**Snakeboard-style robot for a university motion lab**

**Who and why**
- Robotics groups study and teach how a snakeboard moves. They need a robot that travels with no driven wheel, only by steering two wheelsets and swinging a mass against them.
- Students and cameras must see the mechanism from above while it runs.

**Volume and cost**
- 5 robots a year.
- Parts and workshop time: €1,500 per robot at most.

**Motion**
- Sine-wave gaits with a period of 1.6 s.
- Both wheelsets steer at least 45° each way, independently.
- The swinging mass gives a peak reaction torque of at least 0.7 N m.
- The robot starts from rest on a hard, level floor.
- Each of the three powered axes withstands 3 N m.
- A software error that overruns an axis must not hit a stop or tear a cable.
- The steering finds straight ahead by itself after power-up.

**Size and handling**
- Within 750 mm long, 700 mm wide and 250 mm high, with every wheel at any angle.
- 9 kg at most, so that one person can lift it.
- Stays upright in any gait pose when pushed sideways at its top with 20 N.

**Power and control**
- 22.2 V, from two 11.1 V, 2,200 mAh lithium packs of 34 × 105 × 24 mm, which the lab already charges.
- At least 40 minutes of gait work per charge.
- Controlled by radio; speed and angle of every powered axis can be logged.
- One push on a button cuts all power.

**Environment and upkeep**
- Dry indoor laboratory, room temperature, supervised use.
- Students change motors, wheels and boards with hand tools.

**Design reasoning**

**What has to push it**

The reaction torque sets everything else. A period of 1.6 s is 3.93 rad/s. With inertia J and swing amplitude A, the peak torque is J × A × 3.93². A swing of 120° (2.09 rad) and 0.024 kg m² give 0.77 N m, against the 0.7 asked. The peak speed is 120 × 3.93 = 471°/s.

A solid steel disc 270 mm across would need 2.6 kg for that inertia. A rim from 206 to 270 mm on four 15 mm spokes, 8 mm thick, does it with 2.1 kg, counting 0.2 kg of clear discs over the spokes, so I take the rim. It is laser cut from mild steel, then tapped M10 on the lathe so that the thread runs true.

**Staying upright**

At the budgeted 7.0 kg, the robot weighs about 69 N. A 20 N push at 0.23 m is 4.6 N m. With the wheels 64 mm from the steering axis and steered 52.5°, they touch the floor only 39 mm from the centreline, which resists 2.7 N m. The robot would fall.

Wheels alone would need 110 mm instead of 64. Their corners would then sweep 117 mm round a steering axis that stands only 115 mm from the flywheel's rim. So I add two outrigger castors, 221 mm out. The tipping line then stays about 140 mm from the centre, good for 9.6 N m, or 9.0 with the packs' 0.4 kg standing 154 mm back. Bought castors cost less than anything I could make five times a year. Swinging inward they pass the flywheel by 7 mm, which also limits the flywheel's size.

The deck becomes a cross: a spine for the steering units, 500 mm apart, and arms for the castors, 600 × 500 mm in all. Aluminium plate would hide the mechanism and polycarbonate chars under a laser, so it is 12 mm cast acrylic. All 9 kg allowed, hung at mid-span, make 88 × 500 / 4 = 11,000 N mm. Even the 100 mm spine less two 3.4 mm screw holes would see only 5 MPa. The flared deck sees 2, or 6 at a hole's edge; cast acrylic bears about 10 for years. Acrylic cracks at overtightened bolts, so the M8 nuts get 3 N m and bear through steel.

**Three motors of one size**

All motors stay on the deck, so no cable crosses a joint and every axis can turn endlessly. I use one size of 24 V brushed gearmotor with a 32 mm planetary head.

Steering 52.5° each way needs 206°/s. At 100:1 I have 370°/s, 1.1 N m continuous and 2.8 N m at the current limit. Dragging both jammed wheels round takes 0.8 × 44 N × 0.064 m = 2.3 N m, so the axis can still free itself.

The same ratio fails on the rotor: 370°/s allows only a 94° swing and 0.6 N m. At 64:1 it reaches 580°/s and 0.75 N m continuous. The gait needs 0.77 / √2 = 0.54 N m rms; with the armature's inertia, that takes 0.55 A of the rated 0.65.

**Hanging the wheelsets**

The cheap way is to let the gearhead's own output bearing carry the wheelset. A separate bearing housing would be stronger, but adds two machined assemblies per robot, and the cost aim decides against it. The price is tilt: with one wheel lifted and the other sliding, the gearhead sees 44 × 0.064 + 35 × 0.063 = 5 N m. That needs the maker's bearing limit and a test; if either fails, a bearing must go round the coupler.

To keep this lever short, an acrylic pad cut from the deck's offcuts lowers the gearhead's face to 30 mm above the axle. A turned steel flange below it takes the gearhead's screws. A coupler, 20 mm across, locks on the shaft's flat and takes the axle through a cross hole. The axle is 1/4 inch drill rod, ground to 6.34 mm. It is weakest at the inner clip's groove, 5 mm across, where weight and side grip bend it by 22 × 18 + 18 × 33 = 990 N mm, or 81 MPa. A lifted wheel doubles that, to under half the rod's yield. Only 48 MPa reverse, about 150 at the groove's corners, against some 250 in fatigue.

The gait's mean thrust is about 1.3 N, an estimate still to be tested. Plain bushes could drag 0.2 × 88 × 3.17 / 33 = 1.7 N, so each wheel gets two small flanged ball bearings in a steel sleeve. The wheels are turned acetal with an O-ring as tyre. Moulding five sets a year would never repay its tool.

A roller microswitch beside each steering unit is pressed by a wheel's hub when the axle is straight. Either wheel can press it, but a half turn leaves the same axle line. Its steel bracket has slots for setting the click height.

**Carrying the flywheel**

The flywheel could hang on the gearhead's 6 mm shaft, but a 50 N push at its rim tilts it with 6.75 N m. I give it a 10 mm shaft in two 6000 bearings with centres 16 mm apart. They see 420 N each, well inside their static rating of nearly 2 kN.

A turned steel housing holds both bearings in one bore and stands on the deck, with a spigot through it. Four M8 × 70 bolts clamp motor adapter, housing, deck and a steel ring below. Two bearings and a motor on one line would fight, so the adapter floats 0.25 mm each way until the shaft has centred the motor. A key reaches the shaft's two set screws through holes in the housing; only then are the bolts tightened.

The shaft is C45. Its upper nut clamps sleeve, inner rings and spacer; the lower one jams the flywheel.

Open spokes swinging at 471°/s would catch fingers. Two discs of 2 mm clear acrylic, 225 mm across, close the gaps from both faces and turn with the flywheel. Four M3 screws with nuts clamp them through holes drilled in the rim, before the flywheel goes on its shaft. Their 30 mm bore leaves room for a ring spanner on the lower M10 nut. The discs bring 0.0012 kg m² of the inertia, which lets the rim be 3 mm narrower. The M8 bolt ends stay 7.6 mm above the upper disc.

**Power, boards and wires**

The two packs sit in series in a sintered nylon tray on the rear spine, under straps. Each motor has a driver that chops at 1.4 A. Three of those and 0.2 A for the electronics make 4.4 A, under the 5 A fuse. A latching mushroom button breaks the common supply.

The controller carries a plug-on board for drivers, encoders, switches and radio. Encoders sit on the motors' rear shafts; the rear steering one is a smaller type on a riser with a shaft extension. Motor and encoder cables run over the deck to screw terminals and plugs.

**Putting it together**

Gearmotor, flange, coupler and pad go together first and pass up through the deck from below. Switch and axle follow. The rotor's bearings are stacked in the housing, the shaft is pressed in with its set screws already started, and the motor comes down on top. Boards, button and tray go on before the flywheel, wheels, castors and packs. A wheel comes off after one clip; a board, after its plugs, wires and screws. With the cables off, a steering motor lifts out after axle, coupler and four screws; the rotor's, after two set screws and four bolts.

**Check against the brief**

- Volume: met; 5 a year need no moulds.
- Cost: not costed; quotes must be held against the €1,500 before release. One motor size, bought castors, a laser-cut deck and no separate steering bearings serve it.
- Size: met, about 652 × 600 × 228 mm with steering and castors at their worst angles.
- Mass: met; 7.0 kg budgeted, and adding up the pieces gives about 7.7 kg.
- Period and reaction torque: met, 0.77 N m at 1.6 s.
- Steering: met, 52.5° each way at 206°/s of the 370 available.
- Starting from rest: to be tested; castor drag is the doubt. Thrust of 1.3 N beats drags of 0.01 (tyres) and 0.03 (castors) only while the castors carry under 27 of 76 N, which shims above the flanges must ensure.
- 3 N m on each axis: to be tested. The gearheads are at their limit, so stronger ones are needed unless the maker confirms it, and each steering shaft relies on one set screw, which must get a second if it slips.
- Overrun: met; no stops, no crossing cables.
- Finding straight ahead: met by the home switches, after one calibration.
- Push of 20 N: met, 9.0 against 4.6 N m.
- Supply: met, 22.2 V from the lab's packs.
- Running time: met. Three motors at 0.65 A and 0.2 A for electronics draw 2.15 A, so 2.2 Ah last 61 minutes, or 49 on 80% of the charge.
- Radio and logging: met. The encoders sit ahead of the gears, so backlash is not seen, and the flywheel's angle counts from where it stood at power-up.
- Stop: met; there is no brake, so the flywheel may run on briefly.
- View from above: met; boards, packs and housing hide about two fifths of the flywheel.
- Environment and upkeep: met for a dry room and hand tools. Boards and flywheel are uncovered, so use must stay supervised. Supervision alone won't keep fingers out of the spokes, so clear discs on both faces of the flywheel close the gaps between them.

design.py (build123d, millimetres) builds the pieces and their assembly, and ends with product, the parts list, where each made piece names the folder of its shop programs. Its other words: bodies: what moves as one, the first standing still; joins: how the copies of a body hold; joints: a tree, each at 0 in the pose drawn; flexible: thin and springy; couples: gears, screws, belts and cables; followers: pushed along until they touch; rolls: how it runs on the floor; cables: drawn only; order: each copy with the way it comes from, and how far; show: about six seconds of the product at work; along: threaded on before the wire is fixed; yearly: how many are made in a year; spec: the ratings, loads, sizes and flows of such a product; drives: what moves each axis. Part 1 of 2:

FILE: design.py
"""A snakeboard robot. Two steered wheelsets and a swinging flywheel under a clear deck; no wheel is driven."""
import math

from build123d import *


# Axes
half_base = 250
half_track = 64
castor_x = 221

# Deck and pads, cast acrylic
deck_t = 12
deck_z = 75
deck_top = deck_z + deck_t
deck_span = 500
spine_w = 100
arm_w = 70
arm_corner_r = 10
waist_r = 150
pad_d = 90
pad_z = deck_z - deck_t
gearhead_hole = 37
housing_hole = 36.5

# Bolts and screws
bolt_circle = 60
bolt_hole, close_bolt_hole = 9, 8.5
m2_hole, m25_hole, m3_hole, close_m3_hole = 2.2, 2.7, 3.4, 3.2
m8_washer_t, m3_washer_t, m2_washer_t = 1.6, 0.5, 0.3
m10_nut_t = 8.4
edge, fine_edge = 0.5, 0.3

# Gearmotor with a 32 mm planetary head; z = 0 is its mounting face
gearhead_d, gearhead_len = 32, 34
pilot_d, pilot_len = 16, 2
face_circle, face_thread_len = 26, 8.5
out_d, out_len = 6, 20
out_flat, out_flat_len = 2.5, 12
ring_gear_d, ring_gear_z = 24, 9.5
carrier_t, planet_t, stage_gap = 2, 4, 0.3
stage_len = carrier_t + planet_t + stage_gap
steering_ratios, rotor_ratios = (4, 5, 5), (4, 4, 4)  # 100:1 and 64:1, from the output up
can_d, can_len, can_wall = 35.8, 47, 1
cap_z = gearhead_len + can_len
cap_t = 3
motor_top = cap_z + cap_t
boss_d, boss_len = 8, 1.5
armature_shaft_d, rear_shaft_len = 3.175, 11
tab_r, tab_h = 16.2, 4

# Encoders
encoder_circle = 15
encoder_d, encoder_t, encoder_tail, encoder_tail_w = 28.6, 9, 20, 17
encoder_foot = 2
encoder_seam_z, encoder_seam = 2, 0.3
socket_x, socket_depth = 16.5, 4
small_encoder_d, small_encoder_t = 22, 13
hub_d, hub_len, hub_z, hub_bore = 8, 6, 1.2, 3.2
hub_screw_z, hub_key_hole = hub_z + hub_len / 2, 2.4
plug_w, plug_t, tall_plug_h, low_plug_h = 13, 4.8, 16, 8
plug_grip = 0.02
mount_d, mount_t, mount_bore = 30, 3, 8.2
riser_d, riser_t = 21, 18
extension_d, extension_len, extension_stub = 7.5, 14, 13
extension_bore, extension_grip, extension_screw_z = 3.2, 8.5, 4

# Steering unit
flange_d, flange_t = 80, 3
flange_z = pad_z - flange_t
flange_bore = 16.1
coupler_d, coupler_len = 20, 30
coupler_bore_len, coupler_drill, coupler_drill_len = 10.5, 5.8, 11
coupler_axle_z, coupler_screw_z = 9, 24.5
axle_d, axle_len, axle_hole = 6.34, 152, 6.4  # 1/4 inch rod, ground 0.01 under: the bearings slide on
axle_flat, axle_flat_len = 0.5, 8
clip_d, clip_t, groove_d, groove_w = 11, 0.7, 5, 0.75  # DIN 6799 size 5

# Wheel; z = 0 is the middle of the tyre, +z outward
wheel_d, tyre_cord = 66, 3.5
axle_z = wheel_d / 2
coupler_z = axle_z - coupler_axle_z
rim_d, rim_w = 62.4, 5.5
wheel_hub_d, wheel_hub_len, wheel_hub_r = 26, 13, 2.5
wheel_in = -rim_w / 2 - wheel_hub_len
wheel_bore = 16
race_bore, race_d, race_w = 6.35, 12.7, 4.76  # FRW188 ball bearing
race_flange_d, race_flange_t, race_shoulder_d, race_lip = 13.89, 1.14, 8.2, 0.4
sleeve_d, sleeve_bore = 15.96, race_d - 0.01
sleeve_len = rim_w + wheel_hub_len
sleeve_groove_d, sleeve_groove_w = 14.8, 2.6
wheel_screw_d, wheel_screw_z = 2.5, wheel_in + sleeve_len / 2
big_washer_d, big_washer_bore, big_washer_t = 22, 6.6, 2  # ISO 7094 M6
end_float = 0.2
race_out = race_flange_t + race_lip + end_float
washer_x = half_track + rim_w / 2 + race_out
grooves_x = (half_track + wheel_in - race_out - groove_w, washer_x + big_washer_t)

# Home switch and its bracket, from the steering axis
switch_x, switch_y = 48, -9
switch_t, switch_len, switch_h = 6.4, 20, 10.2  # Omron SS with a roller lever
switch_hole, switch_hole_pitch, switch_hole_z = 2.35, 9.5, 7.3  # the holes lie 2.9 from the lugs' face
switch_click, switch_overtravel = 14.5, 0.5  # from the holes to the roller's crown; it bears 1 of overtravel
switch_screw_z = axle_z + wheel_hub_d / 2 + switch_click - switch_overtravel
switch_z = switch_screw_z - switch_hole_z
switch_setting = 0.8  # up or down in the bracket's slots
switch_lug_pitch, switch_lug_h = 7.5, 4
switch_washer_d, switch_washer_t = 8, 0.5
lever_pivot_y, lever_pivot_z, lever_drop = -7.5, 1.2, 10
roller_d, roller_w = 4.8, 3.2
block_size, block_back = (18, 38, 6), 8  # between flange and bracket
block_screws = ((2, -13.5), (2, 13.5))  # from the M8 bolt
bracket_t, bracket_r, bracket_h, bracket_corner_r = 1, 1, 9.5, 2
bracket_z = flange_z - block_size[2]
bracket_reach = switch_x - bolt_circle / 2
flange_taps = [(bolt_circle / 2 + x, y) for x, y in block_screws]

# Rotor housing; z = 0 is the deck's top
housing_d, housing_h = 80, 30
spigot_d, spigot_len = 36, 17.5
shoulder_bore, shoulder_t = 22.5, 2.5
bearing_bore, bearing_d, bearing_w = 10, 26, 8  # 6000-2RS
bearing_gap = 8
abutment_r = 0.2  # in the corners at the bearings' shoulders, where a 6000 allows 0.3 at most
seat_z = shoulder_t - spigot_len
circlip_z = seat_z + 2 * bearing_w + bearing_gap
circlip_groove_d, circlip_groove_w, circlip_t = 27.2, 1.3, 1.2  # DIN 472 size 26
cavity_d, cavity_z = 39.5, 12
access_d, access_angles = 4, (18, 108)  # in solid metal, between a bolt and a pocket
relief_w, relief_depth, relief_start, relief_arc = 16, 27, 42, 19  # lightening pockets on the bolt circle
ring_t, ring_bore, ring_edge = 6, 36.1, 1.5
adapter_t, adapter_boss_d, adapter_boss_h = 3, 42, 4
adapter_float = 0.25  # each way, so that the motor centres itself on the rotor shaft
adapter_recess_d, adapter_spigot_d, adapter_spigot_len = 35, cavity_d - 2 * adapter_float, 2.5
adapter_z = deck_top + housing_h
rotor_face_z = adapter_z + adapter_t + adapter_boss_h

# Rotor shaft; z = 0 is the shoulder on the upper bearing
shoulder_z = deck_top + circlip_z
head_d, head_len = 20, 17
collar_d, collar_len = 13.5, 3
journal_d, journal_len = 10.005, 2 * bearing_w + bearing_gap
shaft_len, shaft_thread_d, shaft_thread_len, shaft_pitch = 74, 10, 32, 1.5
shank_d = 9.98  # shank and thread's crests slide through the bearings and lead the journal in
socket_len, socket_drill_len = 13, 14
shaft_screw_z, shaft_screw_mouth = 14, 6.4
hex_af, hex_len, hex_drill, hex_drill_len, hex_mouth = 5, 6, 5.1, 8, 6.2  # a key holds the shaft against its nut
spacer_d, spacer_bore = 14, 10.1
spacer_rib_d, spacer_nose = shoulder_bore - 0.5, 2
outer_spacer_d = 25.9
shaft_sleeve_d, shaft_sleeve_nose = 16, 3

# Flywheel with its discs: 2.1 kg, 0.024 kg m2
flywheel_d, flywheel_t, flywheel_z = 270, 8, 34
flywheel_rim_bore, flywheel_hub_d, spoke_w, spokes, spoke_root_r = 206, 50, 15, 4, 5
disc_d, disc_t, disc_bore, disc_circle = 225, 2, 30, 216  # clear discs that keep fingers out of the spokes
upper_nut_z = flywheel_z + flywheel_t
shaft_sleeve_len = deck_top + seat_z - upper_nut_z - m10_nut_t

# Castor; z = 0 is the floor under its swivel axis, and it trails toward -y
castor_plate = (56, 36, 5)
castor_holes = (45, 25)
castor_cone_top_d, castor_cone_d, castor_cone_z = 35, 22, 43
stem_d, stem_play = 8, 0.1
castor_lean, castor_trail, castor_offset = 28, 42, 19.5
castor_wheel_d, castor_tread_r, castor_ribs = 68, 5, 10
castor_hub_d, castor_hub_in, castor_hub_out = 14, 11, 5
castor_centre = Vector(castor_offset, -castor_trail, (castor_wheel_d / 2 - castor_tread_r) * math.cos(math.radians(castor_lean)) + castor_tread_r)
castor_axis = Vector(1, 0, 0).rotate(Axis.Y, castor_lean)
castor_swivels = (0, -45)

# Boards: sizes, holes, and where their large parts stand (x, y, angle)
board_t, board_corner_r, board_hole = 1.6, 2, 3.2
standoff_d, standoff_h = 6, 3
board_z = deck_top + standoff_h
board_top = board_z + board_t
driver_size, driver_holes = (65, 45), (57, 37)
driver_places = ((-30, -104, 90), (-50, 64, -90), (-127, -3, 0))  # front, rear, rotor
driver_supply, driver_motor = (27, 0, 90), (-27, 0, -90)
driver_chip, driver_capacitor, driver_logic = (0, -5, 0), (17, -14, 0), (0, -18, 0)
chip_back, chip_hole_z = 9.6, 17.5  # Multiwatt 15
sink_size, sink_base_t, sink_fins = (23, 14, 23), 4, 5
sink_gap = 0.75  # the heat sink is grounded by the chip's tab; other copper keeps this far from its foot
terminal_pitch, terminal_size, terminal_wire_z = 5.08, (10.2, 9, 10.5), 4
xh_pitch, xh_h, xh_plug_h = 2.5, 7, 7.8  # JST XH
power_size, power_holes, power_place = (62, 42), (54, 34), (18, 70, 0)
power_inlets = ((-18, 11.5, 270), (-8.5, 11.5, 90))  # left pack, right pack
xt_size, xt_pitch, xt_pin_hole, xt_depth, xt_wall, xt_key = (15.5, 8.1, 16), 7.2, 4.5, 8, 0.9, 2.5  # XT60
power_outputs = ((-25.5, -3, -90), (-7, -15.5, 0), (5, -15.5, 0), (17, -15.5, 0))  # rear, rotor, front, shield
power_switch = (25.5, 5, 90)  # the terminal of its two leads
# Arduino Mega 2560, from its corner at the supply jack
mega_size, mega_place = (101.6, 53.3), (50, 38, -90)
mega_holes = ((13.97, 2.54), (15.24, 50.8), (96.52, 2.54), (66.04, 35.56))
pin_pitch, header_pins, header_h, header_base = 2.54, 8, 8.5, 2.5
mega_headers = ((36.83, 2.54), (59.69, 2.54), (32.77, 50.8), (54.61, 50.8), (77.47, 50.8))
shield_start = 14
shield_z = board_top + header_h + header_base
shield_top = shield_z + board_t
shield_supply, shield_radio = (20, 38, -90), (35, 18.5, 90)
shield_drivers = ((92, 11, 0), (56, 11, 0), (74, 11, 0))  # front, rear, rotor
shield_encoders = ((92, 43, 0), (56, 43, 0), (74, 43, 0))
shield_switches = ((95, 27, 0), (83, 27, 0))
radio_size, radio_rows, radio_h, radio_set_back = (24.4, 27.6), 22, 6, 3  # XBee
radio_pins = [(side * radio_rows / 2, side * (2 * k - 9)) for side in (-1, 1) for k in range(10)]

# Power switch: a latching mushroom on a bracket behind the rotor's housing; the bracket's origin is on the deck, under the switch
stop_place = (66, 85, 0)
stop_d, stop_hole, stop_key, stop_key_out = 16, 16.2, 1.7, 9.8  # the cut-out of a 16 mm panel switch
stop_body_len, stop_thread_len, stop_lug_len, stop_lug_pitch, stop_nut_t = 18, 11, 6, 8, 4
stop_collar_d, stop_collar_h, knob_d, knob_h, knob_stem_d, knob_travel = 22, 7, 30, 9, 12, 3
stop_w, stop_h, stop_t, stop_r = 26, 32, 2.5, 2.5
stop_reach, stop_foot, stop_screws = 19, 37, ((-8, -30), (8, -30))

# Batteries, their tray, and tape
pack_size, pack_y = (34, 105, 24), 154
guard_size, guard_y = (30, 16, 3.5), -43  # each pack's protection board
tray_floor, tray_wall, tray_h, tray_play = 2, 2.5, 14, 0.5
tray_inside = (2 * pack_size[0] + 2 * tray_play, pack_size[1] + 2 * tray_play)
tray_holes, tray_lug_w, tray_lug_t = (83, 92), 9, 2.5
strap_w, strap_t, strap_pitch = 20, 1.2, 42
tape_t, tape_w, tape_z, tape_slant = 0.3, 17, 63, 9
wrap_angle, wrap_w, wrap_start, wrap_end = 160, 5, 29, 54
motor_cable_d, signal_cable_d, lead_d, wire_d = 5.5, 4.5, 2, 1.4
tape_cable_r = (can_d + motor_cable_d) / 2 + 0.2
edge_tape_y = -128
motor_angles = (45, -135, 135)  # front, rear, rotor
tape_angles = (217, 250)
suppressor_angle = -110

BASE = (Align.CENTER, Align.CENTER, Align.MIN)


def drum(d, z0, z1, mode=Mode.ADD):
    """A cylinder along z, on the piece that is being built."""
    with Locations((0, 0, z0)):
        Cylinder(d / 2, z1 - z0, align=BASE, mode=mode)


def slab(x0, x1, y0, y1, z0, z1, mode=Mode.ADD):
    """A block between six faces, on the piece that is being built."""
    with Locations((x0, y0, z0)):
        Box(x1 - x0, y1 - y0, z1 - z0, align=Align.MIN, mode=mode)


def drill_point(d, z, way=-1):
    """The cone that a 140 degree drill leaves beyond the height z."""
    with Locations(Location((0, 0, z), (90 - 90 * way, 0, 0))):
        Cone(d / 2, 0, d / 2 * math.tan(math.radians(20)), align=BASE, mode=Mode.SUBTRACT)


def rims(builder, *places):
    """The circular edges about the z axis at the given (diameter, z)."""
    circles = [e for e in builder.edges().filter_by(GeomType.CIRCLE) if math.hypot(e.arc_center.X, e.arc_center.Y) < 1e-4]
    return [e for e in circles if any(abs(2 * e.radius - d) < 1e-3 and abs(e.arc_center.Z - z) < 1e-3 for d, z in places)]


def polar(d, count=4, start=0):
    return [(d / 2 * math.cos(math.radians(start + 360 * k / count)), d / 2 * math.sin(math.radians(start + 360 * k / count))) for k in range(count)]


def corners(dx, dy):
    return [(sx * dx / 2, sy * dy / 2) for sx, sy in ((-1, -1), (1, -1), (1, 1), (-1, 1))]


def spot(place, z=0):
    """The location of an (x, y, angle) at the height z."""
    return Location((place[0], place[1], z), (0, 0, place[2]))


def deck_half_width(y):
    """Half the deck's width on the spine, where it flares toward the arms."""
    return spine_w / 2 + waist_r - math.sqrt(waist_r**2 - max(arm_w / 2 + waist_r - abs(y), 0) ** 2)


unit_centres = [(0, -half_base), (0, half_base)]
castor_screws = [(side * castor_x + x, y) for side in (-1, 1) for x, y in corners(*castor_holes)]
board_patterns = [*((place, corners(*driver_holes)) for place in driver_places), (power_place, corners(*power_holes)), (mega_place, mega_holes)]
board_screws = [tuple((spot(place) * Pos(*hole)).position)[:2] for place, holes in board_patterns for hole in holes]
mount_screws = [*((x, pack_y + y) for x, y in corners(*tray_holes)), *((stop_place[0] + x, stop_place[1] + y) for x, y in stop_screws)]


# ---------------------------------------------------------------- deck

def make_deck():
    with BuildPart() as deck:
        with BuildSketch() as plan:
            SlotCenterToCenter(2 * half_base, spine_w, rotation=90)
            RectangleRounded(deck_span, arm_w, arm_corner_r)
            fillet([v for v in plan.vertices() if abs(abs(v.X) - spine_w / 2) < 0.01 and abs(abs(v.Y) - arm_w / 2) < 0.01], waist_r)
        extrude(amount=deck_t)
        Hole(housing_hole / 2)
        with Locations(*unit_centres):
            Hole(gearhead_hole / 2)
        with PolarLocations(bolt_circle / 2, 4):
            Hole(bolt_hole / 2)
        with Locations(*unit_centres), PolarLocations(bolt_circle / 2, 4):
            Hole(close_bolt_hole / 2)
        with Locations(*castor_screws, *board_screws, *mount_screws):
            Hole(m3_hole / 2)
    return deck.part


def make_steering_pad():
    with BuildPart() as pad:
        drum(pad_d, 0, deck_t)
        Hole(gearhead_hole / 2)
        with PolarLocations(bolt_circle / 2, 4):
            Hole(bolt_hole / 2)
    return pad.part


# ---------------------------------------------------------------- steering and wheels

def make_steering_flange():
    with BuildPart() as flange:
        drum(flange_d, 0, flange_t)
        Hole(flange_bore / 2)  # takes the gearhead's pilot
        chamfer(rims(flange, *((d, z) for d in (flange_d, flange_bore) for z in (0, flange_t))), edge)
        with PolarLocations(bolt_circle / 2, 4):
            Hole(close_bolt_hole / 2)
        with PolarLocations(face_circle / 2, 4, 45):  # the usual face of a 32 mm gearhead: four M3 on 26
            Hole(m3_hole / 2)
        with Locations(*flange_taps):
            Hole(1.5)  # M3 for the home switch's bracket
    return flange.part


def make_coupler():
    with BuildPart() as coupler:
        drum(coupler_d, 0, coupler_len)
        drum(out_d, coupler_len - coupler_bore_len, coupler_len, Mode.SUBTRACT)
        drum(coupler_drill, coupler_len - coupler_drill_len, coupler_len, Mode.SUBTRACT)  # the shaft's end stands on this floor and sets the height
        chamfer(rims(coupler, (coupler_d, 0), (coupler_d, coupler_len), (out_d, coupler_len)), edge)
        drum(6, 0, coupler_axle_z, Mode.SUBTRACT)  # M6 for the screw that locks the axle
        with Locations(Plane.YZ.shift_origin((0, 0, coupler_axle_z))):
            Hole(axle_hole / 2)
        with Locations(Plane.ZX.shift_origin((0, 0, coupler_screw_z))):
            drum(5, 0, coupler_d, Mode.SUBTRACT)  # M5 for the screw on the shaft's flat
    return coupler.part


def make_axle():
    with BuildPart() as axle:
        drum(axle_d, -axle_len / 2, axle_len / 2)
        chamfer(axle.edges().filter_by(GeomType.CIRCLE), edge)
        with BuildSketch(Plane.XZ):
            with Locations(*((axle_d / 2, side * (x + groove_w / 2)) for side in (-1, 1) for x in grooves_x)):
                Rectangle(axle_d - groove_d, groove_w)
        revolve(axis=Axis.Z, mode=Mode.SUBTRACT)
        slab(axle_d / 2 - axle_flat, axle_d, -axle_d, axle_d, -axle_flat_len / 2, axle_flat_len / 2, Mode.SUBTRACT)
    return axle.part


def make_wheel():
    with BuildPart() as wheel:
        drum(rim_d, -rim_w / 2, rim_w / 2)
        drum(wheel_hub_d, wheel_in, 0)
        Hole(wheel_bore / 2)
        fillet(rims(wheel, (wheel_hub_d, wheel_in)), wheel_hub_r)
        chamfer(rims(wheel, (rim_d, rim_w / 2), (rim_d, -rim_w / 2), (wheel_bore, rim_w / 2), (wheel_bore, wheel_in)), edge)
        with BuildSketch(Plane.XZ):  # the tyre's groove
            with Locations((wheel_d / 2 - tyre_cord / 2 + rim_w / 2, 0)):
                SlotCenterToCenter(rim_w, tyre_cord)
        revolve(axis=Axis.Z, mode=Mode.SUBTRACT)
        with Locations(Plane.YZ.shift_origin((0, 0, wheel_screw_z))):
            drum(wheel_screw_d, 0, wheel_hub_d, Mode.SUBTRACT)  # M2.5 for the set screw
    return wheel.part


def bored_ring(d, bore, length, chamfered=edge):
    """The half section of a plain ring with broken edges."""
    with BuildSketch(Plane.XZ) as section:
        with Locations((bore / 2, 0)):
            Rectangle((d - bore) / 2, length, align=Align.MIN)
        chamfer(section.vertices(), chamfered)
    return section.sketch


def make_wheel_sleeve():
    with BuildPart() as sleeve:
        revolve(bored_ring(sleeve_d, sleeve_bore, sleeve_len), Axis.Z)
        with BuildSketch(Plane.XZ):  # the wheel's set screw stands in this groove, so side loads can't shift the wheel
            with Locations((sleeve_d / 2, sleeve_len / 2)):
                Rectangle(sleeve_d - sleeve_groove_d, sleeve_groove_w)
        revolve(axis=Axis.Z, mode=Mode.SUBTRACT)
    return sleeve.part


def make_wheel_outer_ring():
    """z = 0 is the face of the flange that stops on the sleeve."""
    with BuildPart() as ring:
        drum(race_flange_d, 0, race_flange_t)
        drum(race_d, race_flange_t - race_w, 0)
        Hole(race_d / 2 - 0.8)
        chamfer(rims(ring, (race_d, race_flange_t - race_w)), 0.15)
    return ring.part


def make_wheel_inner_ring():
    """With the balls and seals; it stands out of the outer ring, so that clip and washer touch it alone."""
    with BuildPart() as ring:
        drum(race_shoulder_d, race_flange_t - race_w - race_lip, race_flange_t + race_lip)
        drum(race_d - 1.7, race_flange_t - race_w + 0.2, race_flange_t - 0.2)
        Hole(race_bore / 2)
    return ring.part


def make_tyre():
    """A 55 x 3.5 O-ring, as it sits stretched by 7% in the rim's groove."""
    with BuildPart() as tyre:
        Torus((wheel_d - tyre_cord) / 2, tyre_cord / 2)
    return tyre.part


def make_switch_block():
    """The M8 bolt goes through the origin."""
    with BuildPart() as block:
        with BuildSketch():
            with Locations((-block_back, 0)):
                RectangleRounded(*block_size[:2], bracket_corner_r, align=(Align.MIN, Align.CENTER))
        extrude(amount=block_size[2])
        Hole(bolt_hole / 2)
        with Locations(*block_screws):
            Hole(close_m3_hole / 2)
    return block.part


def make_switch_bracket():
    """z = 0 is the top of its foot, against the block; the M8 bolt goes through the origin."""
    inside = bracket_reach - bracket_t
    with BuildPart() as bracket:
        with BuildSketch(Plane.XZ) as section:
            Polygon((-block_back, 0), (-block_back, -bracket_t), (bracket_reach, -bracket_t), (bracket_reach, bracket_h), (inside, bracket_h), (inside, 0), align=None)
            fillet(section.vertices().sort_by_distance((inside, 0))[0], bracket_r)
            fillet(section.vertices().sort_by_distance((bracket_reach, -bracket_t))[0], bracket_r + bracket_t)
        extrude(amount=block_size[1] / 2, both=True)
        fillet([*bracket.edges().filter_by(Axis.Z).group_by(Axis.X)[0], *bracket.edges().filter_by(Axis.X).group_by(Axis.Z)[-1]], bracket_corner_r)
        Hole(bolt_hole / 2)
        with Locations(*block_screws):
            Hole(close_m3_hole / 2)
        with BuildSketch(Plane.YZ):
            with Locations(*((switch_y + side * switch_hole_pitch / 2, switch_screw_z - bracket_z) for side in (-1, 1))):
                SlotCenterToCenter(2 * switch_setting, m2_hole, rotation=90)
        extrude(amount=2 * bracket_reach, mode=Mode.SUBTRACT)
    return bracket.part


def make_home_switch():
    """A subminiature microswitch, lugs up; the origin is the middle of its lever side."""
    with BuildPart() as switch:
        Box(switch_t, switch_len, switch_h, align=BASE)
        fillet(switch.edges().filter_by(Axis.X), 0.6)
        with Locations((0, 0, switch_h)), GridLocations(1, switch_lug_pitch, 1, 3):
            Box(3, 0.6, switch_lug_h, align=BASE)
        slab(-2.1, 2.1, lever_pivot_y - 2, lever_pivot_y + 1.2, 0, 2.4, Mode.SUBTRACT)
        with Locations(Plane.YZ):
            with Locations(*((side * switch_hole_pitch / 2, switch_hole_z) for side in (-1, 1))):
                Hole(switch_hole / 2)
            with Locations((lever_pivot_y, lever_pivot_z)):
                Hole(0.55)
    return switch.part


def make_switch_lever():
    """As the wheel's hub holds it pressed."""
    roller_z = axle_z + (wheel_hub_d + roller_d) / 2 - switch_z
    with BuildPart() as lever:
        slab(-2, 2, lever_pivot_y - 0.2, 1.5 - switch_y, -0.9, -0.5)
        slab(-2, 2, lever_pivot_y - 0.2, lever_pivot_y + 0.2, -0.9, lever_pivot_z)
        for x in (-2, 1.6):
            slab(x, x + 0.4, -switch_y - 1.5, 1.5 - switch_y, roller_z - 1, -0.5)
        with Locations(Plane.YZ):
            with Locations((lever_pivot_y, lever_pivot_z)):
                Cylinder(0.5, switch_t)
            with Locations((-switch_y, roller_z)):
                Cylinder(roller_d / 2, roller_w)
    return lever.part


# ---------------------------------------------------------------- rotor

def make_rotor_housing():
    with BuildPart() as housing:
        drum(housing_d, 0, housing_h)
        drum(spigot_d, -spigot_len, 0)
        Hole(shoulder_bore / 2)
        drum(bearing_d, seat_z, housing_h, Mode.SUBTRACT)  # H7, for both 6000 bearings
        fillet(rims(housing, (bearing_d, seat_z)), abutment_r)
        drum(circlip_groove_d, circlip_z, circlip_z + circlip_groove_w, Mode.SUBTRACT)
        drum(cavity_d, cavity_z, housing_h, Mode.SUBTRACT)
        chamfer(rims(housing, (housing_d, 0), (housing_d, housing_h), (spigot_d, -spigot_len), (cavity_d, housing_h), (bearing_d, cavity_z)), edge)
        with PolarLocations(bolt_circle / 2, 4):
            Hole(close_bolt_hole / 2)
        with BuildSketch(Plane.XY.offset(housing_h)):
            with BuildLine(mode=Mode.PRIVATE) as middle:
                CenterArc((0, 0), bolt_circle / 2, relief_start, relief_arc)
            with PolarLocations(0, 4):
                SlotArc(middle.wire(), relief_w)
        extrude(amount=-relief_depth, mode=Mode.SUBTRACT)
        for angle in access_angles:  # a key reaches the shaft's set screws through these
            with Locations(Rot(0, 0, angle) * Pos(0, 0, circlip_z + shaft_screw_z) * Rot(0, 90, 0)):
                drum(access_d, 0, housing_d, Mode.SUBTRACT)
    return housing.part


def make_motor_adapter():
    top = adapter_t + adapter_boss_h
    with BuildPart() as adapter:
        drum(housing_d, 0, adapter_t)
        drum(adapter_boss_d, 0, top)
        drum(adapter_spigot_d, -adapter_spigot_len, 0)
        drum(adapter_recess_d, -adapter_spigot_len, top - flange_t, Mode.SUBTRACT)
        Hole(flange_bore / 2)  # takes the gearhead's pilot
        chamfer(rims(adapter, (housing_d, 0), (housing_d, adapter_t), (adapter_boss_d, top), (flange_bore, top), (adapter_spigot_d, -adapter_spigot_len)), edge)
        with PolarLocations(bolt_circle / 2, 4):
            Hole(bolt_hole / 2)
        with PolarLocations(face_circle / 2, 4, 45):  # the usual face of a 32 mm gearhead: four M3 on 26
            Hole(m3_hole / 2)
    return adapter.part


def make_clamp_ring():
    with BuildPart() as ring:
        drum(housing_d, 0, ring_t)
        Hole(ring_bore / 2)
        chamfer(rims(ring, (housing_d, 0)), ring_edge)
        chamfer(rims(ring, (housing_d, ring_t), (ring_bore, 0), (ring_bore, ring_t)), edge)
        with PolarLocations(bolt_circle / 2, 4):
            Hole(bolt_hole / 2)
    return ring.part


def make_rotor_shaft():
    top = collar_len + head_len
    with BuildPart() as shaft:
        drum(head_d, collar_len, top)
        drum(collar_d, 0, collar_len)
        drum(journal_d, -journal_len, 0)  # k5, for the 6000 bearings
        fillet(rims(shaft, (journal_d, 0)), abutment_r)
        drum(shank_d, -shaft_len, -journal_len)
        drum(shaft_thread_d, -shaft_len, shaft_thread_len - shaft_len)  # M10
        drum(out_d, top - socket_len, top, Mode.SUBTRACT)
        drum(coupler_drill, top - socket_drill_len, top, Mode.SUBTRACT)
        drill_point(coupler_drill, top - socket_drill_len)
        chamfer(rims(shaft, (head_d, collar_len), (head_d, top), (out_d, top)), edge)
        chamfer(rims(shaft, (shaft_thread_d, -shaft_len)), 1)
        for angle in (0, 90):  # M5 for the screws on the motor's shaft
            with Locations(Rot(0, 0, angle) * Pos(0, 0, shaft_screw_z) * Rot(0, 90, 0)):
                drum(5, 0, head_d, Mode.SUBTRACT)
                with Locations((0, 0, head_d / 2 - shaft_screw_mouth / 2)):
                    Cone(0, shaft_screw_mouth / 2, shaft_screw_mouth / 2, align=BASE, mode=Mode.SUBTRACT)
        drum(hex_drill, -shaft_len, hex_drill_len - shaft_len, Mode.SUBTRACT)
        drill_point(hex_drill, hex_drill_len - shaft_len, 1)
        with Locations((0, 0, -shaft_len)):  # the seat of the lathe's centre, which also leads the key in
            Cone(hex_mouth / 2, 0, hex_mouth / 2 / math.tan(math.radians(30)), align=BASE, mode=Mode.SUBTRACT)
        with BuildSketch(Plane.XY.offset(-shaft_len)):
            RegularPolygon(hex_af / 2, 6, major_radius=False)
        extrude(amount=hex_len, mode=Mode.SUBTRACT)
    return shaft.part


def make_inner_spacer():
    with BuildPart() as spacer:
        revolve(bored_ring(spacer_d, spacer_bore, bearing_gap, fine_edge), Axis.Z)
        with BuildSketch(Plane.XZ) as rib:  # centres it in the outer spacer until the shaft comes
            with Locations((spacer_d / 2, spacer_nose)):
                Rectangle((spacer_rib_d - spacer_d) / 2, bearing_gap - 2 * spacer_nose, align=Align.MIN)
            chamfer(rib.vertices().group_by(Axis.X)[-1], fine_edge)
        revolve(axis=Axis.Z)
    return spacer.part


def make_outer_spacer():
    with BuildPart() as spacer:
        revolve(bored_ring(outer_spacer_d, shoulder_bore, bearing_gap, fine_edge), Axis.Z)
    return spacer.part


def make_shaft_sleeve():
    with BuildPart() as sleeve:
        drum(shaft_sleeve_d, 0, shaft_sleeve_len - shaft_sleeve_nose)
        drum(spacer_d, 0, shaft_sleeve_len)  # bears on the inner ring only
        Hole(spacer_bore / 2)
        chamfer(rims(sleeve, (shaft_sleeve_d, 0), (spacer_d, shaft_sleeve_len), (spacer_bore, 0), (spacer_bore, shaft_sleeve_len)), fine_edge)
    return sleeve.part


def make_flywheel():
    with BuildPart() as flywheel:
        drum(flywheel_d, 0, flywheel_t)
        chamfer(flywheel.edges().filter_by(GeomType.CIRCLE), edge)
        with BuildSketch() as windows:
            Circle(flywheel_rim_bore / 2)
            Circle(flywheel_hub_d / 2, mode=Mode.SUBTRACT)
            with PolarLocations(0, spokes):
                Rectangle(flywheel_d, spoke_w, align=(Align.MIN, Align.CENTER), mode=Mode.SUBTRACT)
            fillet(windows.vertices(), spoke_root_r)
        extrude(amount=flywheel_t, mode=Mode.SUBTRACT)
        Hole(shaft_thread_d / 2)  # M10
        chamfer(rims(flywheel, (shaft_thread_d, flywheel_t)), edge)
        with PolarLocations(disc_circle / 2, 4, 45):
            Hole(m3_hole / 2)
    return flywheel.part


def make_flywheel_disc():
    with BuildPart() as disc:
        drum(disc_d, 0, disc_t)
        Hole(disc_bore / 2)
        with PolarLocations(disc_circle / 2, 4, 45):
            Hole(m3_hole / 2)
    return disc.part


def make_bearing_inner():
    with BuildPart() as ring:
        drum(15.1, 0, bearing_w)
        Hole(bearing_bore / 2)
        chamfer(rims(ring, (bearing_bore, 0), (bearing_bore, bearing_w)), fine_edge)
    return ring.part


def make_bearing_outer():
    with BuildPart() as ring:
        drum(bearing_d, 0, bearing_w)
        chamfer(ring.edges().filter_by(GeomType.CIRCLE), 0.3)
        Hole(7.8)
    return ring.part


def make_circlip():
    with BuildPart() as clip:
        with BuildSketch():
            Circle(circlip_groove_d / 2)
            with Locations((0.4, 0)):
                Circle(circlip_groove_d / 2 - 2.4, mode=Mode.SUBTRACT)
            with Locations((11, -4.5), (11, 4.5)):
                Circle(1.7)
                Circle(0.8, mode=Mode.SUBTRACT)
            with Locations((circlip_groove_d / 2, 0)):
                Rectangle(8, 5.4, mode=Mode.SUBTRACT)
        extrude(amount=circlip_t)
    return clip.part


# ---------------------------------------------------------------- gearmotor and encoders

def make_gearhead():
    with BuildPart() as case:
        drum(gearhead_d, 0, gearhead_len)
        drum(pilot_d, -pilot_len, 0)
        chamfer(rims(case, (gearhead_d, 0), (gearhead_d, gearhead_len), (pilot_d, -pilot_len)), 0.4)
        for seam in (5, gearhead_len - 4):  # front flange, ring gear and motor plate
            with Locations((0, 0, seam)):
                Torus(gearhead_d / 2, 0.3, mode=Mode.SUBTRACT)
        Hole(out_d / 2 + 0.02)
        drum(ring_gear_d, ring_gear_z, ring_gear_z + 3 * stage_len + 0.2, Mode.SUBTRACT)
        drum(13, ring_gear_z, gearhead_len, Mode.SUBTRACT)
        with PolarLocations(face_circle / 2, 4):
            drum(3, 0, face_thread_len, Mode.SUBTRACT)
    return case.part


def sun_d(ratio):
    return ring_gear_d / (ratio - 1)


def carrier(ratios, stage):
    """A carrier plate with its three planets, at their pitch circles; the teeth are left off."""
    z, sun = ring_gear_z + 0.1 + stage * stage_len, sun_d(ratios[stage])
    drum(ring_gear_d - 2, z, z + carrier_t)
    with PolarLocations((ring_gear_d + sun) / 4, 3):
        drum((ring_gear_d - sun) / 2 - 0.1, z + carrier_t, z + carrier_t + planet_t)
    if stage:
        drum(sun_d(ratios[stage - 1]), z - planet_t - stage_gap + 0.1, z)


def make_output_stage(ratios=steering_ratios):
    with BuildPart() as stage:
        carrier(ratios, 0)
        drum(out_d - 0.01, -out_len, ring_gear_z + 0.1)
        chamfer(rims(stage, (out_d - 0.01, -out_len)), 0.6)
        slab(out_flat, out_d, -out_d, out_d, -out_len, out_flat_len - out_len, Mode.SUBTRACT)
    return stage.part


def make_middle_stage(ratios=steering_ratios):
    with BuildPart() as stage:
        carrier(ratios, 1)
    return stage.part


def make_input_stage(ratios=steering_ratios):
    with BuildPart() as stage:
        carrier(ratios, 2)
    return stage.part


def make_armature(ratios=steering_ratios):
    pinion_z = ring_gear_z + 0.2 + 2 * stage_len + carrier_t
    with BuildPart() as armature:
        drum(23, gearhead_len + 8, gearhead_len + 32)  # five-slot stack
        with PolarLocations(11.5, 5):
            slab(-2, 1, -1, 1, gearhead_len, cap_z, Mode.SUBTRACT)
        drum(19, gearhead_len + 3, gearhead_len + 36)  # windings
        fillet(rims(armature, (19, gearhead_len + 3), (19, gearhead_len + 36)), 3)
        drum(8, gearhead_len + 36, cap_z - 3.5)  # commutator
        drum(armature_shaft_d, pinion_z, motor_top + rear_shaft_len)
        drum(sun_d(ratios[2]), pinion_z, pinion_z + planet_t + 1)
    return armature.part


def make_motor_can():
    bore = can_d - 2 * can_wall
    with BuildPart() as can:
        drum(can_d, gearhead_len, cap_z)
        fillet(rims(can, (can_d, gearhead_len)), 2)
        drum(bore, gearhead_len + 2, cap_z, Mode.SUBTRACT)
        drum(13, gearhead_len - 4, gearhead_len)
        with BuildSketch(Plane.XY.offset(gearhead_len + 6)):  # two magnets
            Circle(bore / 2 + 0.2)
            Circle(12, mode=Mode.SUBTRACT)
            Rectangle(10, can_d, mode=Mode.SUBTRACT)
        extrude(amount=28)
        Hole(armature_shaft_d / 2 + 0.02)
        with PolarLocations(can_d / 2, 2, 135):  # vents at the brushes
            slab(-3, 1, -6, 6, cap_z - 11.5, cap_z - 6.5, Mode.SUBTRACT)
        with PolarLocations(can_d / 2, 2, 90):  # windows at the magnets' stops
            slab(-2, 1, -1.5, 1.5, gearhead_len + 12.5, gearhead_len + 15.5, Mode.SUBTRACT)
        for angle in (-24, 24):  # stakes
            with PolarLocations(can_d / 2, 2, angle):
                slab(-1.6, 1, -1.5, 1.5, gearhead_len + 4, gearhead_len + 5.4, Mode.SUBTRACT)
    return can.part


def make_brush_cap():
    with BuildPart() as cap:
        drum(can_d, cap_z, motor_top)
        fillet(rims(cap, (can_d, motor_top)), 1.5)
        drum(can_d - 2 * can_wall, cap_z - 3, cap_z)
        drum(boss_d, motor_top, motor_top + boss_len)
        with PolarLocations(0, 2, 90):
            slab(4.1, 15, -2, 2, cap_z - 8, cap_z - 3)  # brush in its holder
            slab(tab_r - 0.3, tab_r + 0.3, -1.4, 1.4, cap_z, motor_top + tab_h)  # solder tab
        Hole(armature_shaft_d / 2 + 0.02)
        with PolarLocations(encoder_circle / 2, 2):
            drum(2.5, motor_top - 5.5, motor_top, Mode.SUBTRACT)
    return cap.part


def make_suppressor():
    with BuildPart() as capacitor:
        Box(3.5, 7.2, 8.5, align=(Align.MIN, Align.CENTER, Align.CENTER))
        fillet(capacitor.edges().filter_by(Axis.X), 0.8)
    return capacitor.part


def encoder_spacer(d, length):
    drum(d, 0, length)
    Hole(mount_bore / 2)  # pilots on the motor's bearing boss
    with PolarLocations(encoder_circle / 2, 2):
        Hole(m25_hole / 2)


def make_encoder_mount():
    with BuildPart() as mount:
        encoder_spacer(mount_d, mount_t)
        chamfer(rims(mount, *((d, z) for d in (mount_d, mount_bore) for z in (0, mount_t))), fine_edge)
    return mount.part


def make_encoder_riser():
    with BuildPart() as riser:
        encoder_spacer(riser_d, riser_t)
        chamfer(rims(riser, *((d, z) for d in (riser_d, mount_bore) for z in (0, riser_t))), fine_edge)
    return riser.part


def make_shaft_extension():
    with BuildPart() as extension:
        drum(extension_d, 0, extension_len)
        drum(armature_shaft_d, 0, extension_len + extension_stub)
        drum(extension_bore, 0, extension_grip + 1, Mode.SUBTRACT)
        drill_point(extension_bore, extension_grip + 1, 1)
        chamfer(rims(extension, (extension_d, 0), (extension_bore, 0), (armature_shaft_d, extension_len + extension_stub)), fine_edge)
        with Locations(Plane.XZ.shift_origin((0, 0, extension_screw_z))):
            drum(2, 0, extension_d, Mode.SUBTRACT)  # M2 for the set screw
    return extension.part


def encoder_hollows(height):
    drum(hub_d + 0.2, hub_z - 0.2, hub_z + hub_len + 0.2, Mode.SUBTRACT)
    with Locations(Plane.XZ.shift_origin((0, 0, hub_screw_z))):  # a key reaches the hub's screw through this
        drum(hub_key_hole, 0, encoder_d, Mode.SUBTRACT)
    drum(armature_shaft_d + 1, 0, height - 0.6, Mode.SUBTRACT)
    with PolarLocations(encoder_circle / 2, 2):
        Hole(m25_hole / 2)
        drum(5.3, encoder_foot, height, Mode.SUBTRACT)


def make_encoder():
    with BuildPart() as case:
        with BuildSketch() as plan:
            Circle(encoder_d / 2)
            Rectangle(encoder_tail, encoder_tail_w, align=(Align.MIN, Align.CENTER))
            fillet(plan.vertices().group_by(Axis.X)[-1], 1)
        extrude(amount=encoder_t)
        chamfer(case.faces().sort_by(Axis.Z)[-1].edges(), 0.6)
        with BuildSketch(Plane.XY.offset(encoder_seam_z)):  # the seam between base and cover
            add(plan.sketch)
            add(offset(plan.sketch, -encoder_seam, mode=Mode.PRIVATE), mode=Mode.SUBTRACT)
        extrude(amount=encoder_seam, mode=Mode.SUBTRACT)
        encoder_hollows(encoder_t)
        with PolarLocations(encoder_d / 2, 3, 90, 270):  # the cover's catches
            slab(-0.8, 1, -2, 2, 1.5, encoder_t, Mode.SUBTRACT)
        with Locations((socket_x, 0, encoder_t - socket_depth)):
            Box(plug_t, plug_w, socket_depth, align=BASE, mode=Mode.SUBTRACT)
    return case.part


def make_small_encoder():
    with BuildPart() as case:
        drum(small_encoder_d, 0, small_encoder_t)
        fillet(rims(case, (small_encoder_d, small_encoder_t)), 1.2)
        slab(-7.5, 7.5, 0, small_encoder_d / 2 + 1, 2, 10)
        encoder_hollows(small_encoder_t)
        slab(-plug_w / 2, plug_w / 2, small_encoder_d / 2 + 1 - socket_depth, small_encoder_d, 6 - plug_t / 2, 6 + plug_t / 2, Mode.SUBTRACT)
    return case.part


def make_encoder_hub():
    """The encoder's turning part, for a 1/8 inch shaft."""
    with BuildPart() as hub:
        drum(hub_d, hub_z, hub_z + hub_len)
        Hole(hub_bore / 2)
        with Locations(Plane.XZ.shift_origin((0, 0, hub_screw_z))):
            drum(2, 0, hub_d, Mode.SUBTRACT)  # M2 for the set screw
    return hub.part


def encoder_plug(height):
    Box(plug_t + 2 * plug_grip, plug_w, height, align=BASE)
    with Locations((0, 0, height - 2)), GridLocations(1, pin_pitch, 1, 5):
        Box(2, 1.6, 2, align=BASE, mode=Mode.SUBTRACT)


def make_tall_plug():
    with BuildPart() as plug:
        encoder_plug(tall_plug_h)
    return plug.part


def make_low_plug():
    with BuildPart() as plug:
        encoder_plug(low_plug_h)
    return plug.part


# ---------------------------------------------------------------- castor

def make_castor_socket():
    plate_z = deck_z - castor_plate[2]
    with BuildPart() as socket:
        with BuildSketch(Plane.XY.offset(plate_z)):
            RectangleRounded(*castor_plate[:2], 4)
        extrude(amount=castor_plate[2])
        with BuildSketch(Plane.XZ):
            with BuildLine():
                Polyline((castor_cone_top_d / 2, plate_z), (0, plate_z), (0, castor_cone_z), (castor_cone_d / 2, castor_cone_z))
                RadiusArc((castor_cone_d / 2, castor_cone_z), (castor_cone_top_d / 2, plate_z), 100)
            make_face()
        revolve(axis=Axis.Z)
        fillet(rims(socket, (castor_cone_d, castor_cone_z)), 2)
        drum(stem_d + stem_play, castor_cone_z, plate_z + stem_play, Mode.SUBTRACT)
        drum(stem_d + 2 + stem_play, plate_z - 3 - stem_play, plate_z + stem_play, Mode.SUBTRACT)
        with GridLocations(*castor_holes, 2, 2):
            drum(m3_hole, plate_z, deck_z, Mode.SUBTRACT)
    return socket.part


def make_castor_stem():
    top = deck_z - castor_plate[2]
    end = castor_centre + castor_axis * (castor_hub_out + stem_play)
    with BuildPart() as stem:
        with BuildLine() as path:
            FilletPolyline((0, 0, top), (0, 0, 15), castor_centre - castor_axis * 47, end, radius=10)
        with BuildSketch(Plane.XY.offset(top)):
            Circle(stem_d / 2)
        sweep(path=path.line)
        drum(stem_d + 2, top - 3, top)
        with Locations(Plane(end, z_dir=castor_axis)):
            drum(stem_d + 3, 0, 1.5)
            drum(stem_d + 2, -castor_hub_in - castor_hub_out - 2 * stem_play - 1, -castor_hub_in - castor_hub_out - 2 * stem_play)
    return stem.part


def make_castor_wheel():
    """The stem enters from -z."""
    tread = castor_wheel_d / 2 - castor_tread_r
    with BuildPart() as wheel:
        with BuildSketch(Plane.XZ) as section:
            with Locations((tread, 0)):
                Circle(castor_tread_r)
            with Locations((0, 1)):
                Rectangle(tread, 2, align=Align.MIN)
            with Locations((0.7 * tread, -4.5)):
                Rectangle(1.5, 6, align=Align.MIN)
        revolve(axis=Axis.Z)
        drum(castor_hub_d, -castor_hub_in, castor_hub_out)
        with BuildSketch(Plane.XZ) as rib:
            Polygon((castor_hub_d / 2 - 1, 2), (castor_hub_d / 2 - 1, 1 - castor_hub_in), (tread - 1, -3.5), (tread - 1, 2), align=None)
        for k in range(castor_ribs):
            extrude(rib.sketch.rotate(Axis.Z, 360 * k / castor_ribs), amount=0.7, both=True)
        Hole((stem_d + stem_play) / 2)
    return wheel.part


# ---------------------------------------------------------------- electrics

def screwed_board(size, holes):
    with BuildSketch() as plan:
        RectangleRounded(*size, board_corner_r)
        with GridLocations(*holes, 2, 2):
            Circle(board_hole / 2, mode=Mode.SUBTRACT)
    return plan.sketch


def make_driver_board():
    with BuildPart() as board:
        extrude(screwed_board(driver_size, driver_holes), amount=board_t)
    return board.part


def make_power_board():
    with BuildPart() as board:
        extrude(screwed_board(power_size, power_holes), amount=board_t)
        with Locations(*(spot(place) for place in power_inlets)), GridLocations(xt_pitch, 1, 2, 1):
            Hole(xt_pin_hole / 2)
    return board.part


def make_shield_board():
    with BuildPart() as board:
        with BuildSketch():
            with Locations((shield_start, 0)):
                RectangleRounded(mega_size[0] - shield_start, mega_size[1], board_corner_r, align=Align.MIN)
        extrude(amount=board_t)
    return board.part


def make_controller():
    with BuildPart() as mega:
        slab(0, mega_size[0], 0, mega_size[1], 0, board_t)
        with Locations(*mega_holes):
            Hole(board_hole / 2)
        with Locations((0, 0, board_t)):
            slab(-6, 10, 32, 44, 0, 10.8)  # USB
            slab(-2, 11, 3.3, 12.3, 0, 10.8)  # supply jack
            slab(46, 60, 20, 34, 0, 1.2)  # processor
            slab(92.7, 97.8, 6.4, 47, 0, header_h)
            with Locations(*mega_headers):
                Box(header_pins * pin_pitch, pin_pitch, header_h, align=BASE)
                with GridLocations(pin_pitch, 1, header_pins, 1):
                    slab(-0.32, 0.32, plug_grip - 0.32, 0.32 - plug_grip, 2, header_h, Mode.SUBTRACT)
        with Locations(Plane.YZ.offset(-6)):
            slab(34, 42, board_t + 2, board_t + 9, 0, 8, Mode.SUBTRACT)
    return mega.part


def make_pin_header():
    """z = 0 is the underside of the board that carries it."""
    with BuildPart() as header:
        slab(-header_pins * pin_pitch / 2, header_pins * pin_pitch / 2, -pin_pitch / 2, pin_pitch / 2, -header_base, 0)
        with GridLocations(pin_pitch, 1, header_pins, 1):
            slab(-0.32, 0.32, -0.32, 0.32, -header_base - 6, -header_base)
    return header.part


def make_radio():
    w, length = radio_size
    with BuildPart() as radio:
        with BuildSketch(Plane.XY.offset(radio_h)) as plan:
            with Locations((0, radio_set_back)):
                Rectangle(w, length)
            chamfer(plan.vertices().group_by(Axis.Y)[-1], 6)
        extrude(amount=1)
        with GridLocations(radio_rows, 1, 2, 1):
            Box(2, 20, radio_h, align=BASE)
        with Locations((4, 13)):
            drum(1.5, radio_h, radio_h + 26)  # whip aerial
    return radio.part


def make_terminal():
    """The wires enter from -y."""
    w, deep, high = terminal_size
    with BuildPart() as block:
        Box(w, deep, high, align=BASE)
        chamfer(block.edges().filter_by(Axis.X).group_by(Axis.Z)[-1], 1.5)
        with GridLocations(terminal_pitch, 1, 2, 1):
            slab(-1.6, 1.6, -deep / 2, 1.5, terminal_wire_z - 1.8, terminal_wire_z + 1.8, Mode.SUBTRACT)
            drum(3.6, high - 1.5, high, Mode.SUBTRACT)
            slab(-1.6, 1.6, -0.3, 0.3, high - 2.3, high, Mode.SUBTRACT)
    return block.part


def xh_socket(pins):
    w = (pins + 1) * xh_pitch
    slab(-w / 2, w / 2, -3.4, 2.4, 0, xh_h)
    slab(0.8 - w / 2, w / 2 - 0.8, -2.6, 1.6, 2, xh_h, Mode.SUBTRACT)
    with GridLocations((pins - 1) * xh_pitch, 1, 2, 1):  # keyways
        slab(-0.5, 0.5, 0, 3, 3.5, xh_h, Mode.SUBTRACT)


def xh_plug(pins):
    w = (pins + 1) * xh_pitch
    slab(0.8 - w / 2, w / 2 - 0.8, -2.6 - plug_grip, 1.6 + plug_grip, 2, 2 + xh_plug_h)
    with GridLocations((pins - 1) * xh_pitch, 1, 2, 1):  # keys
        slab(-0.4, 0.4, 0, 2.2, 3.7, 2 + xh_plug_h)


def make_command_socket():
    with BuildPart() as socket:
        xh_socket(5)
    return socket.part


def make_command_plug():
    with BuildPart() as plug:
        xh_plug(5)
    return plug.part


def make_signal_socket():
    with BuildPart() as socket:
        xh_socket(4)
    return socket.part


def make_signal_plug():
    with BuildPart() as plug:
        xh_plug(4)
    return plug.part


def make_switch_socket():
    with BuildPart() as socket:
        xh_socket(2)
    return socket.part


def make_switch_plug():
    with BuildPart() as plug:
        xh_plug(2)
    return plug.part


def xt_outline(z, inset=0):
    """The keyed outline of an XT60; its cut corners are on the minus side, toward -x."""
    with BuildSketch(Plane.XY.offset(z)) as plan:
        Rectangle(xt_size[0] - 2 * inset, xt_size[1] - 2 * inset)
        chamfer(plan.vertices().group_by(Axis.X)[0], xt_key - inset / 2)
    return plan.sketch


def make_battery_socket():
    with BuildPart() as socket:
        extrude(xt_outline(0), amount=xt_size[2])
        extrude(xt_outline(xt_size[2], xt_wall), amount=-xt_depth, mode=Mode.SUBTRACT)
    return socket.part


def make_battery_plug():
    with BuildPart() as plug:
        extrude(xt_outline(xt_size[2]), amount=xt_depth)
        extrude(xt_outline(xt_size[2], xt_wall - plug_grip), amount=0.5 - xt_depth)
    return plug.part


def make_bridge_chip():
    """L298N in a Multiwatt 15 case; the origin is the middle of its front row of legs."""
    with BuildPart() as chip:
        slab(-10, 10, chip_back - 4.8, chip_back, 3.5, 14.2)
        slab(-10, 10, chip_back - 1.6, chip_back, 3.5, 21)
        for k in range(15):
            x, y = (k - 7) * pin_pitch / 2, 2 * pin_pitch * (k % 2)
            slab(x - 0.35, x + 0.35, y - 0.25, y + 0.25, 0, 4)
            slab(x - 0.35, x + 0.35, y - 0.25, chip_back - 3, 3.2, 4)
        with Locations(Plane.XZ.shift_origin((0, 0, chip_hole_z))):
            Hole(m3_hole / 2)
    return chip.part


def make_heat_sink():
    w, deep, high = sink_size
    with BuildPart() as sink:
        with BuildSketch():
            Rectangle(w, sink_base_t, align=(Align.CENTER, Align.MIN))
            with GridLocations((w - 1.4) / (sink_fins - 1), 1, sink_fins, 1):
                Rectangle(1.4, deep, align=(Align.CENTER, Align.MIN))
        extrude(amount=high)
        with Locations(Plane.XZ.shift_origin((0, 0, chip_hole_z))):
            Hole(1.5)  # M3
    return sink.part


def make_capacitor():
    with BuildPart() as capacitor:
        drum(10, 0, 16)
        fillet(rims(capacitor, (10, 16)), 0.8)
        with Locations((0, 0, 2.5)):
            Torus(5.3, 0.7, mode=Mode.SUBTRACT)
    return capacitor.part


def make_power_switch():
    """z = 0 is the panel's face."""
    with BuildPart() as switch:
        drum(stop_collar_d, 0, stop_collar_h)
        chamfer(rims(switch, (stop_collar_d, stop_collar_h)), edge)
        drum(stop_d, -stop_thread_len, 0)  # M16 x 1
        drum(stop_d - 1.5, -stop_body_len, 0)
        slab(0.1 - stop_key / 2, stop_key / 2 - 0.1, 0, stop_key_out - 0.2, -1.5, 0)
        with GridLocations(stop_lug_pitch, 1, 2, 1):
            slab(-1.4, 1.4, -0.25, 0.25, -stop_body_len - stop_lug_len, -stop_body_len)
        drum(knob_stem_d + 0.1, 0, stop_collar_h, Mode.SUBTRACT)
    return switch.part


def make_stop_knob():
    """Released; a blow latches it down and opens the contact."""
    under = stop_collar_h + knob_travel
    with BuildPart() as knob:
        drum(knob_d, under, under + knob_h)
        fillet(rims(knob, (knob_d, under + knob_h)), knob_h / 2)
        drum(knob_stem_d, knob_travel, under)
    return knob.part


def make_stop_bracket():
    low, high = -stop_reach, stop_t - stop_reach
    with BuildPart() as bracket:
        with BuildSketch(Plane.YZ) as section:
            Polygon((-stop_foot, 0), (high, 0), (high, stop_h - stop_t), (stop_w / 2, stop_h - stop_t), (stop_w / 2, stop_h), (low, stop_h), (low, stop_t), (-stop_foot, stop_t), align=None)
            for corner, r in (((low, stop_t), stop_r), ((high, 0), stop_r + stop_t), ((high, stop_h - stop_t), stop_r), ((low, stop_h), stop_r + stop_t)):
                fillet(section.vertices().sort_by_distance(corner)[0], r)
        extrude(amount=stop_w / 2, both=True)
        ends = bracket.edges().filter_by(Axis.Z).group_by(Axis.Y)
        fillet([*ends[0], *ends[-1]], 2 * bracket_corner_r)
        Hole(stop_hole / 2)
        slab(-stop_key / 2, stop_key / 2, 0, stop_key_out, 0, stop_h, Mode.SUBTRACT)
        with Locations(*stop_screws):
            Hole(m3_hole / 2)
    return bracket.part


def make_battery():
    with BuildPart() as pack:
        Box(*pack_size, align=BASE)
        fillet(pack.edges().filter_by(Axis.Y), 2.5)
    return pack.part


def make_battery_guard():
    """The pack's protection board in its sleeve, on top of the cells."""
    with BuildPart() as guard:
        with Locations((0, guard_y, pack_size[2])):
            Box(*guard_size, align=BASE)
        fillet(guard.edges().group_by(Axis.Z)[-1], 1)
    return guard.part

def make_battery_tray():
    """Walls round both packs; the straps pass under the packs and the side walls, in two gaps of the floor."""
    outside = [size + 2 * tray_wall for size in tray_inside]
    with BuildPart() as tray:
        with BuildSketch():
            RectangleRounded(*outside, tray_wall)
        extrude(amount=tray_h)
        slab(-tray_inside[0] / 2, tray_inside[0] / 2, -tray_inside[1] / 2, tray_inside[1] / 2, tray_floor, tray_h, Mode.SUBTRACT)
        chamfer(tray.faces().sort_by(Axis.Z)[-1].edges(), 0.8)
        with BuildSketch():
            with GridLocations(1, tray_holes[1], 1, 2):
                SlotCenterToCenter(tray_holes[0], tray_lug_w)
            Rectangle(*tray_inside, mode=Mode.SUBTRACT)
        extrude(amount=tray_lug_t)
        with GridLocations(*tray_holes, 2, 2):
            Hole(m3_hole / 2)
        with GridLocations(1, strap_pitch, 1, 2):
            Box(outside[0], strap_w + 1, tray_floor, align=BASE, mode=Mode.SUBTRACT)
    return tray.part


def make_battery_strap():
    """Round both packs and the tray's side walls; z = 0 is the deck's top."""
    half = tray_inside[0] / 2 + tray_wall
    path = [(half, tray_floor), (half, tray_h), (pack_size[0] - 0.6, tray_floor + pack_size[2])]
    with BuildPart() as strap:
        with BuildSketch(Plane.XZ):
            inside = Polygon(*path, *((-x, z) for x, z in path[::-1]), align=None)
            offset(amount=strap_t)
            add(inside, mode=Mode.SUBTRACT)
        extrude(amount=strap_w / 2, both=True)
    return strap.part


def make_motor_tape():
    """Wound on a slant round the can and the cable, which lies toward +x."""
    with BuildPart() as tape:
        for grow, mode in ((tape_t, Mode.ADD), (0, Mode.SUBTRACT)):
            big, small = can_d / 2 + grow, motor_cable_d / 2 + 0.2 + grow
            turn = math.acos((big - small) / tape_cable_r)
            flank = [(x + r * math.cos(turn), r * math.sin(turn)) for x, r in ((0, big), (tape_cable_r, small))]
            with BuildSketch():
                Circle(big)
                with Locations((tape_cable_r, 0)):
                    Circle(small)
                Polygon(*((x, -y) for x, y in flank), *flank[::-1], align=None)
            extrude(amount=tape_w, both=True, mode=mode)
        Box(2 * can_d, 2 * can_d, tape_w, rotation=(0, -tape_slant, 0), mode=Mode.INTERSECT)
    return tape.part


def make_cable_wrap():
    """White tape round the top of the rotor's motor and on round its cable, which leaves along +x; z = 0 is the motor's top."""
    inside = motor_cable_d + 0.6
    with BuildPart() as wrap:
        with Locations(Plane.YZ):
            drum(inside + 2 * tape_t, 0, wrap_end)
            drum(inside, 0, wrap_end, Mode.SUBTRACT)
        slab(0, wrap_start, -inside, inside, -1.5, inside, Mode.SUBTRACT)  # the leads come in here
        drum(can_d + 2 * tape_t, -1.5 - wrap_w, -1.5)
        Hole(can_d / 2)
    return wrap.part


def make_edge_tape():
    """Round the deck's edge at x = 0, over the encoder cable; z = 0 is the deck's top."""
    loop = signal_cable_d + 0.6
    path = [(-30, 0), (-30, -deck_t), (0, -deck_t), (loop, -loop), (loop, 0)]
    with BuildPart() as tape:
        with BuildSketch(Plane.XZ):
            inside = Polygon(*path, align=None)
            offset(amount=tape_t)
            add(inside, mode=Mode.SUBTRACT)
            with Locations((-25, 0)):
                Rectangle(30, 4 * deck_t, align=(Align.MAX, Align.CENTER), mode=Mode.SUBTRACT)
        extrude(amount=tape_w / 2, both=True)
    return tape.part


# ---------------------------------------------------------------- fasteners

def make_nut(d, across, high):
    with BuildPart() as nut:
        drum(across * 1.16, 0, high)
        chamfer(nut.edges().filter_by(GeomType.CIRCLE), across * 0.07)
        with BuildSketch():
            RegularPolygon(across / 2, 6, major_radius=False)
        extrude(amount=high, mode=Mode.INTERSECT)
        Hole(d / 2)
    return nut.part


def make_bolt(length):
    with BuildPart() as bolt:
        add(make_nut(8, 13, 5.3))
        drum(8, -length, 5.3)
        chamfer(rims(bolt, (8, -length)), 0.6)
    return bolt.part


def make_pan_screw(d, length, head, high):
    with BuildPart() as screw:
        drum(head, 0, high)
        fillet(rims(screw, (head, high)), high / 2)
        drum(d, -length, 0)
        chamfer(rims(screw, (d, -length)), 0.12 * d)
        with PolarLocations(0, 2, 0, 180):
            slab(-head / 4, head / 4, -d / 10, d / 10, high / 2, high, Mode.SUBTRACT)
    return screw.part


def make_set_screw(d, length):
    with BuildPart() as screw:
        drum(d, -length, 0)
        chamfer(rims(screw, (d, -length)), 0.12 * d)
        with BuildSketch():
            RegularPolygon(d / 4, 6, major_radius=False)
        extrude(amount=-0.39 * length, mode=Mode.SUBTRACT)
    return screw.part


def make_washer(bore, d, thick):
    with BuildPart() as washer:
        drum(d, 0, thick)
        Hole(bore / 2)
    return washer.part


def make_clip():
    with BuildPart() as clip:
        with BuildSketch():
            Circle(clip_d / 2)
            Circle(groove_d / 2, mode=Mode.SUBTRACT)
            Polygon((0, -2), (clip_d, -2.4), (clip_d, 2.4), (0, 2), align=None, mode=Mode.SUBTRACT)
        extrude(amount=clip_t)
    return clip.part


# ---------------------------------------------------------------- where things stand

def facing(origin, way, across=None):
    """A place whose z axis points the given way."""
    return Plane(origin, x_dir=across, z_dir=way).location


def point(place, *local):
    return [round(v, 2) for v in (place * Pos(*local)).position]


X, Y, UP, DOWN = (1, 0, 0), (0, 1, 0), (0, 0, 1), (0, 0, -1)
FLIP = Rot(180, 0, 0)
units = [Pos(*centre) for centre in unit_centres]
faces = [*(unit * Pos(0, 0, pad_z) for unit in units), Pos(0, 0, rotor_face_z)]
motors = [face * Rot(0, 0, angle) for face, angle in zip(faces, motor_angles)]
outputs = [face * Rot(0, 0, angle) for face, angle in zip(faces, (90, 90, access_angles[0]))]
encoders = [motor * Pos(0, 0, motor_top + lift) for motor, lift in zip(motors, (mount_t, riser_t, mount_t))]
extension = motors[1] * Pos(0, 0, motor_top + rear_shaft_len - extension_grip)
hub_screws = [place * facing((0, -armature_shaft_d / 2 - 2, z), (0, -1, 0)) for place, z in (*((encoder, hub_screw_z) for encoder in encoders), (extension, extension_screw_z))]
encoder_plugs = [encoders[0] * Pos(socket_x, 0, encoder_t - socket_depth), encoders[1] * facing((0, small_encoder_d / 2 + 1 - socket_depth, 6), Y, UP), encoders[2] * Pos(socket_x, 0, encoder_t - socket_depth)]
suppressors = [motor * Rot(0, 0, suppressor_angle) * Pos(can_d / 2, 0, cap_z) for motor in motors[:2]]
axle_ends = [unit * facing((0, 0, axle_z), (side, 0, 0), UP) for unit in units for side in (-1, 1)]
wheels = [end * Pos(0, 0, half_track) for end in axle_ends]
races = [wheel * end for wheel in wheels for end in (Pos(0, 0, wheel_in) * FLIP, Pos(0, 0, rim_w / 2))]
brackets = [unit * Pos(bolt_circle / 2, 0, bracket_z) for unit in units]
bracket_feet = [bracket * Pos(*hole, -bracket_t) * FLIP for bracket in brackets for hole in block_screws]
switches = [unit * Pos(switch_x + switch_t / 2, switch_y, switch_z) for unit in units]
switch_holes = [switch * facing((0, side * switch_hole_pitch / 2, switch_hole_z), (-1, 0, 0)) for switch in switches for side in (-1, 1)]
rotor_shaft = Pos(0, 0, shoulder_z) * Rot(0, 0, access_angles[0])
bearings = [Pos(0, 0, deck_top + seat_z + k * (bearing_w + bearing_gap)) for k in (0, 1)]
steering_bolts = [unit * Pos(*hole) for unit in units for hole in polar(bolt_circle)[1:]]
switch_bolts = [unit * Pos(bolt_circle / 2, 0) for unit in units]
rotor_bolts = [Pos(*hole) for hole in polar(bolt_circle)]
bolt_tops = [*(bolt * Pos(0, 0, deck_top) for bolt in steering_bolts), *(bolt * Pos(0, 0, adapter_z + adapter_t) for bolt in rotor_bolts), *(bolt * Pos(0, 0, deck_top) for bolt in switch_bolts)]
bolt_feet = [*(bolt * Pos(0, 0, flange_z) * FLIP for bolt in steering_bolts), *(bolt * Pos(0, 0, deck_z - ring_t) * FLIP for bolt in rotor_bolts)]
face_screws = [face * Pos(*hole, -flange_t) * FLIP for face in faces for hole in polar(face_circle, 4, 45)]
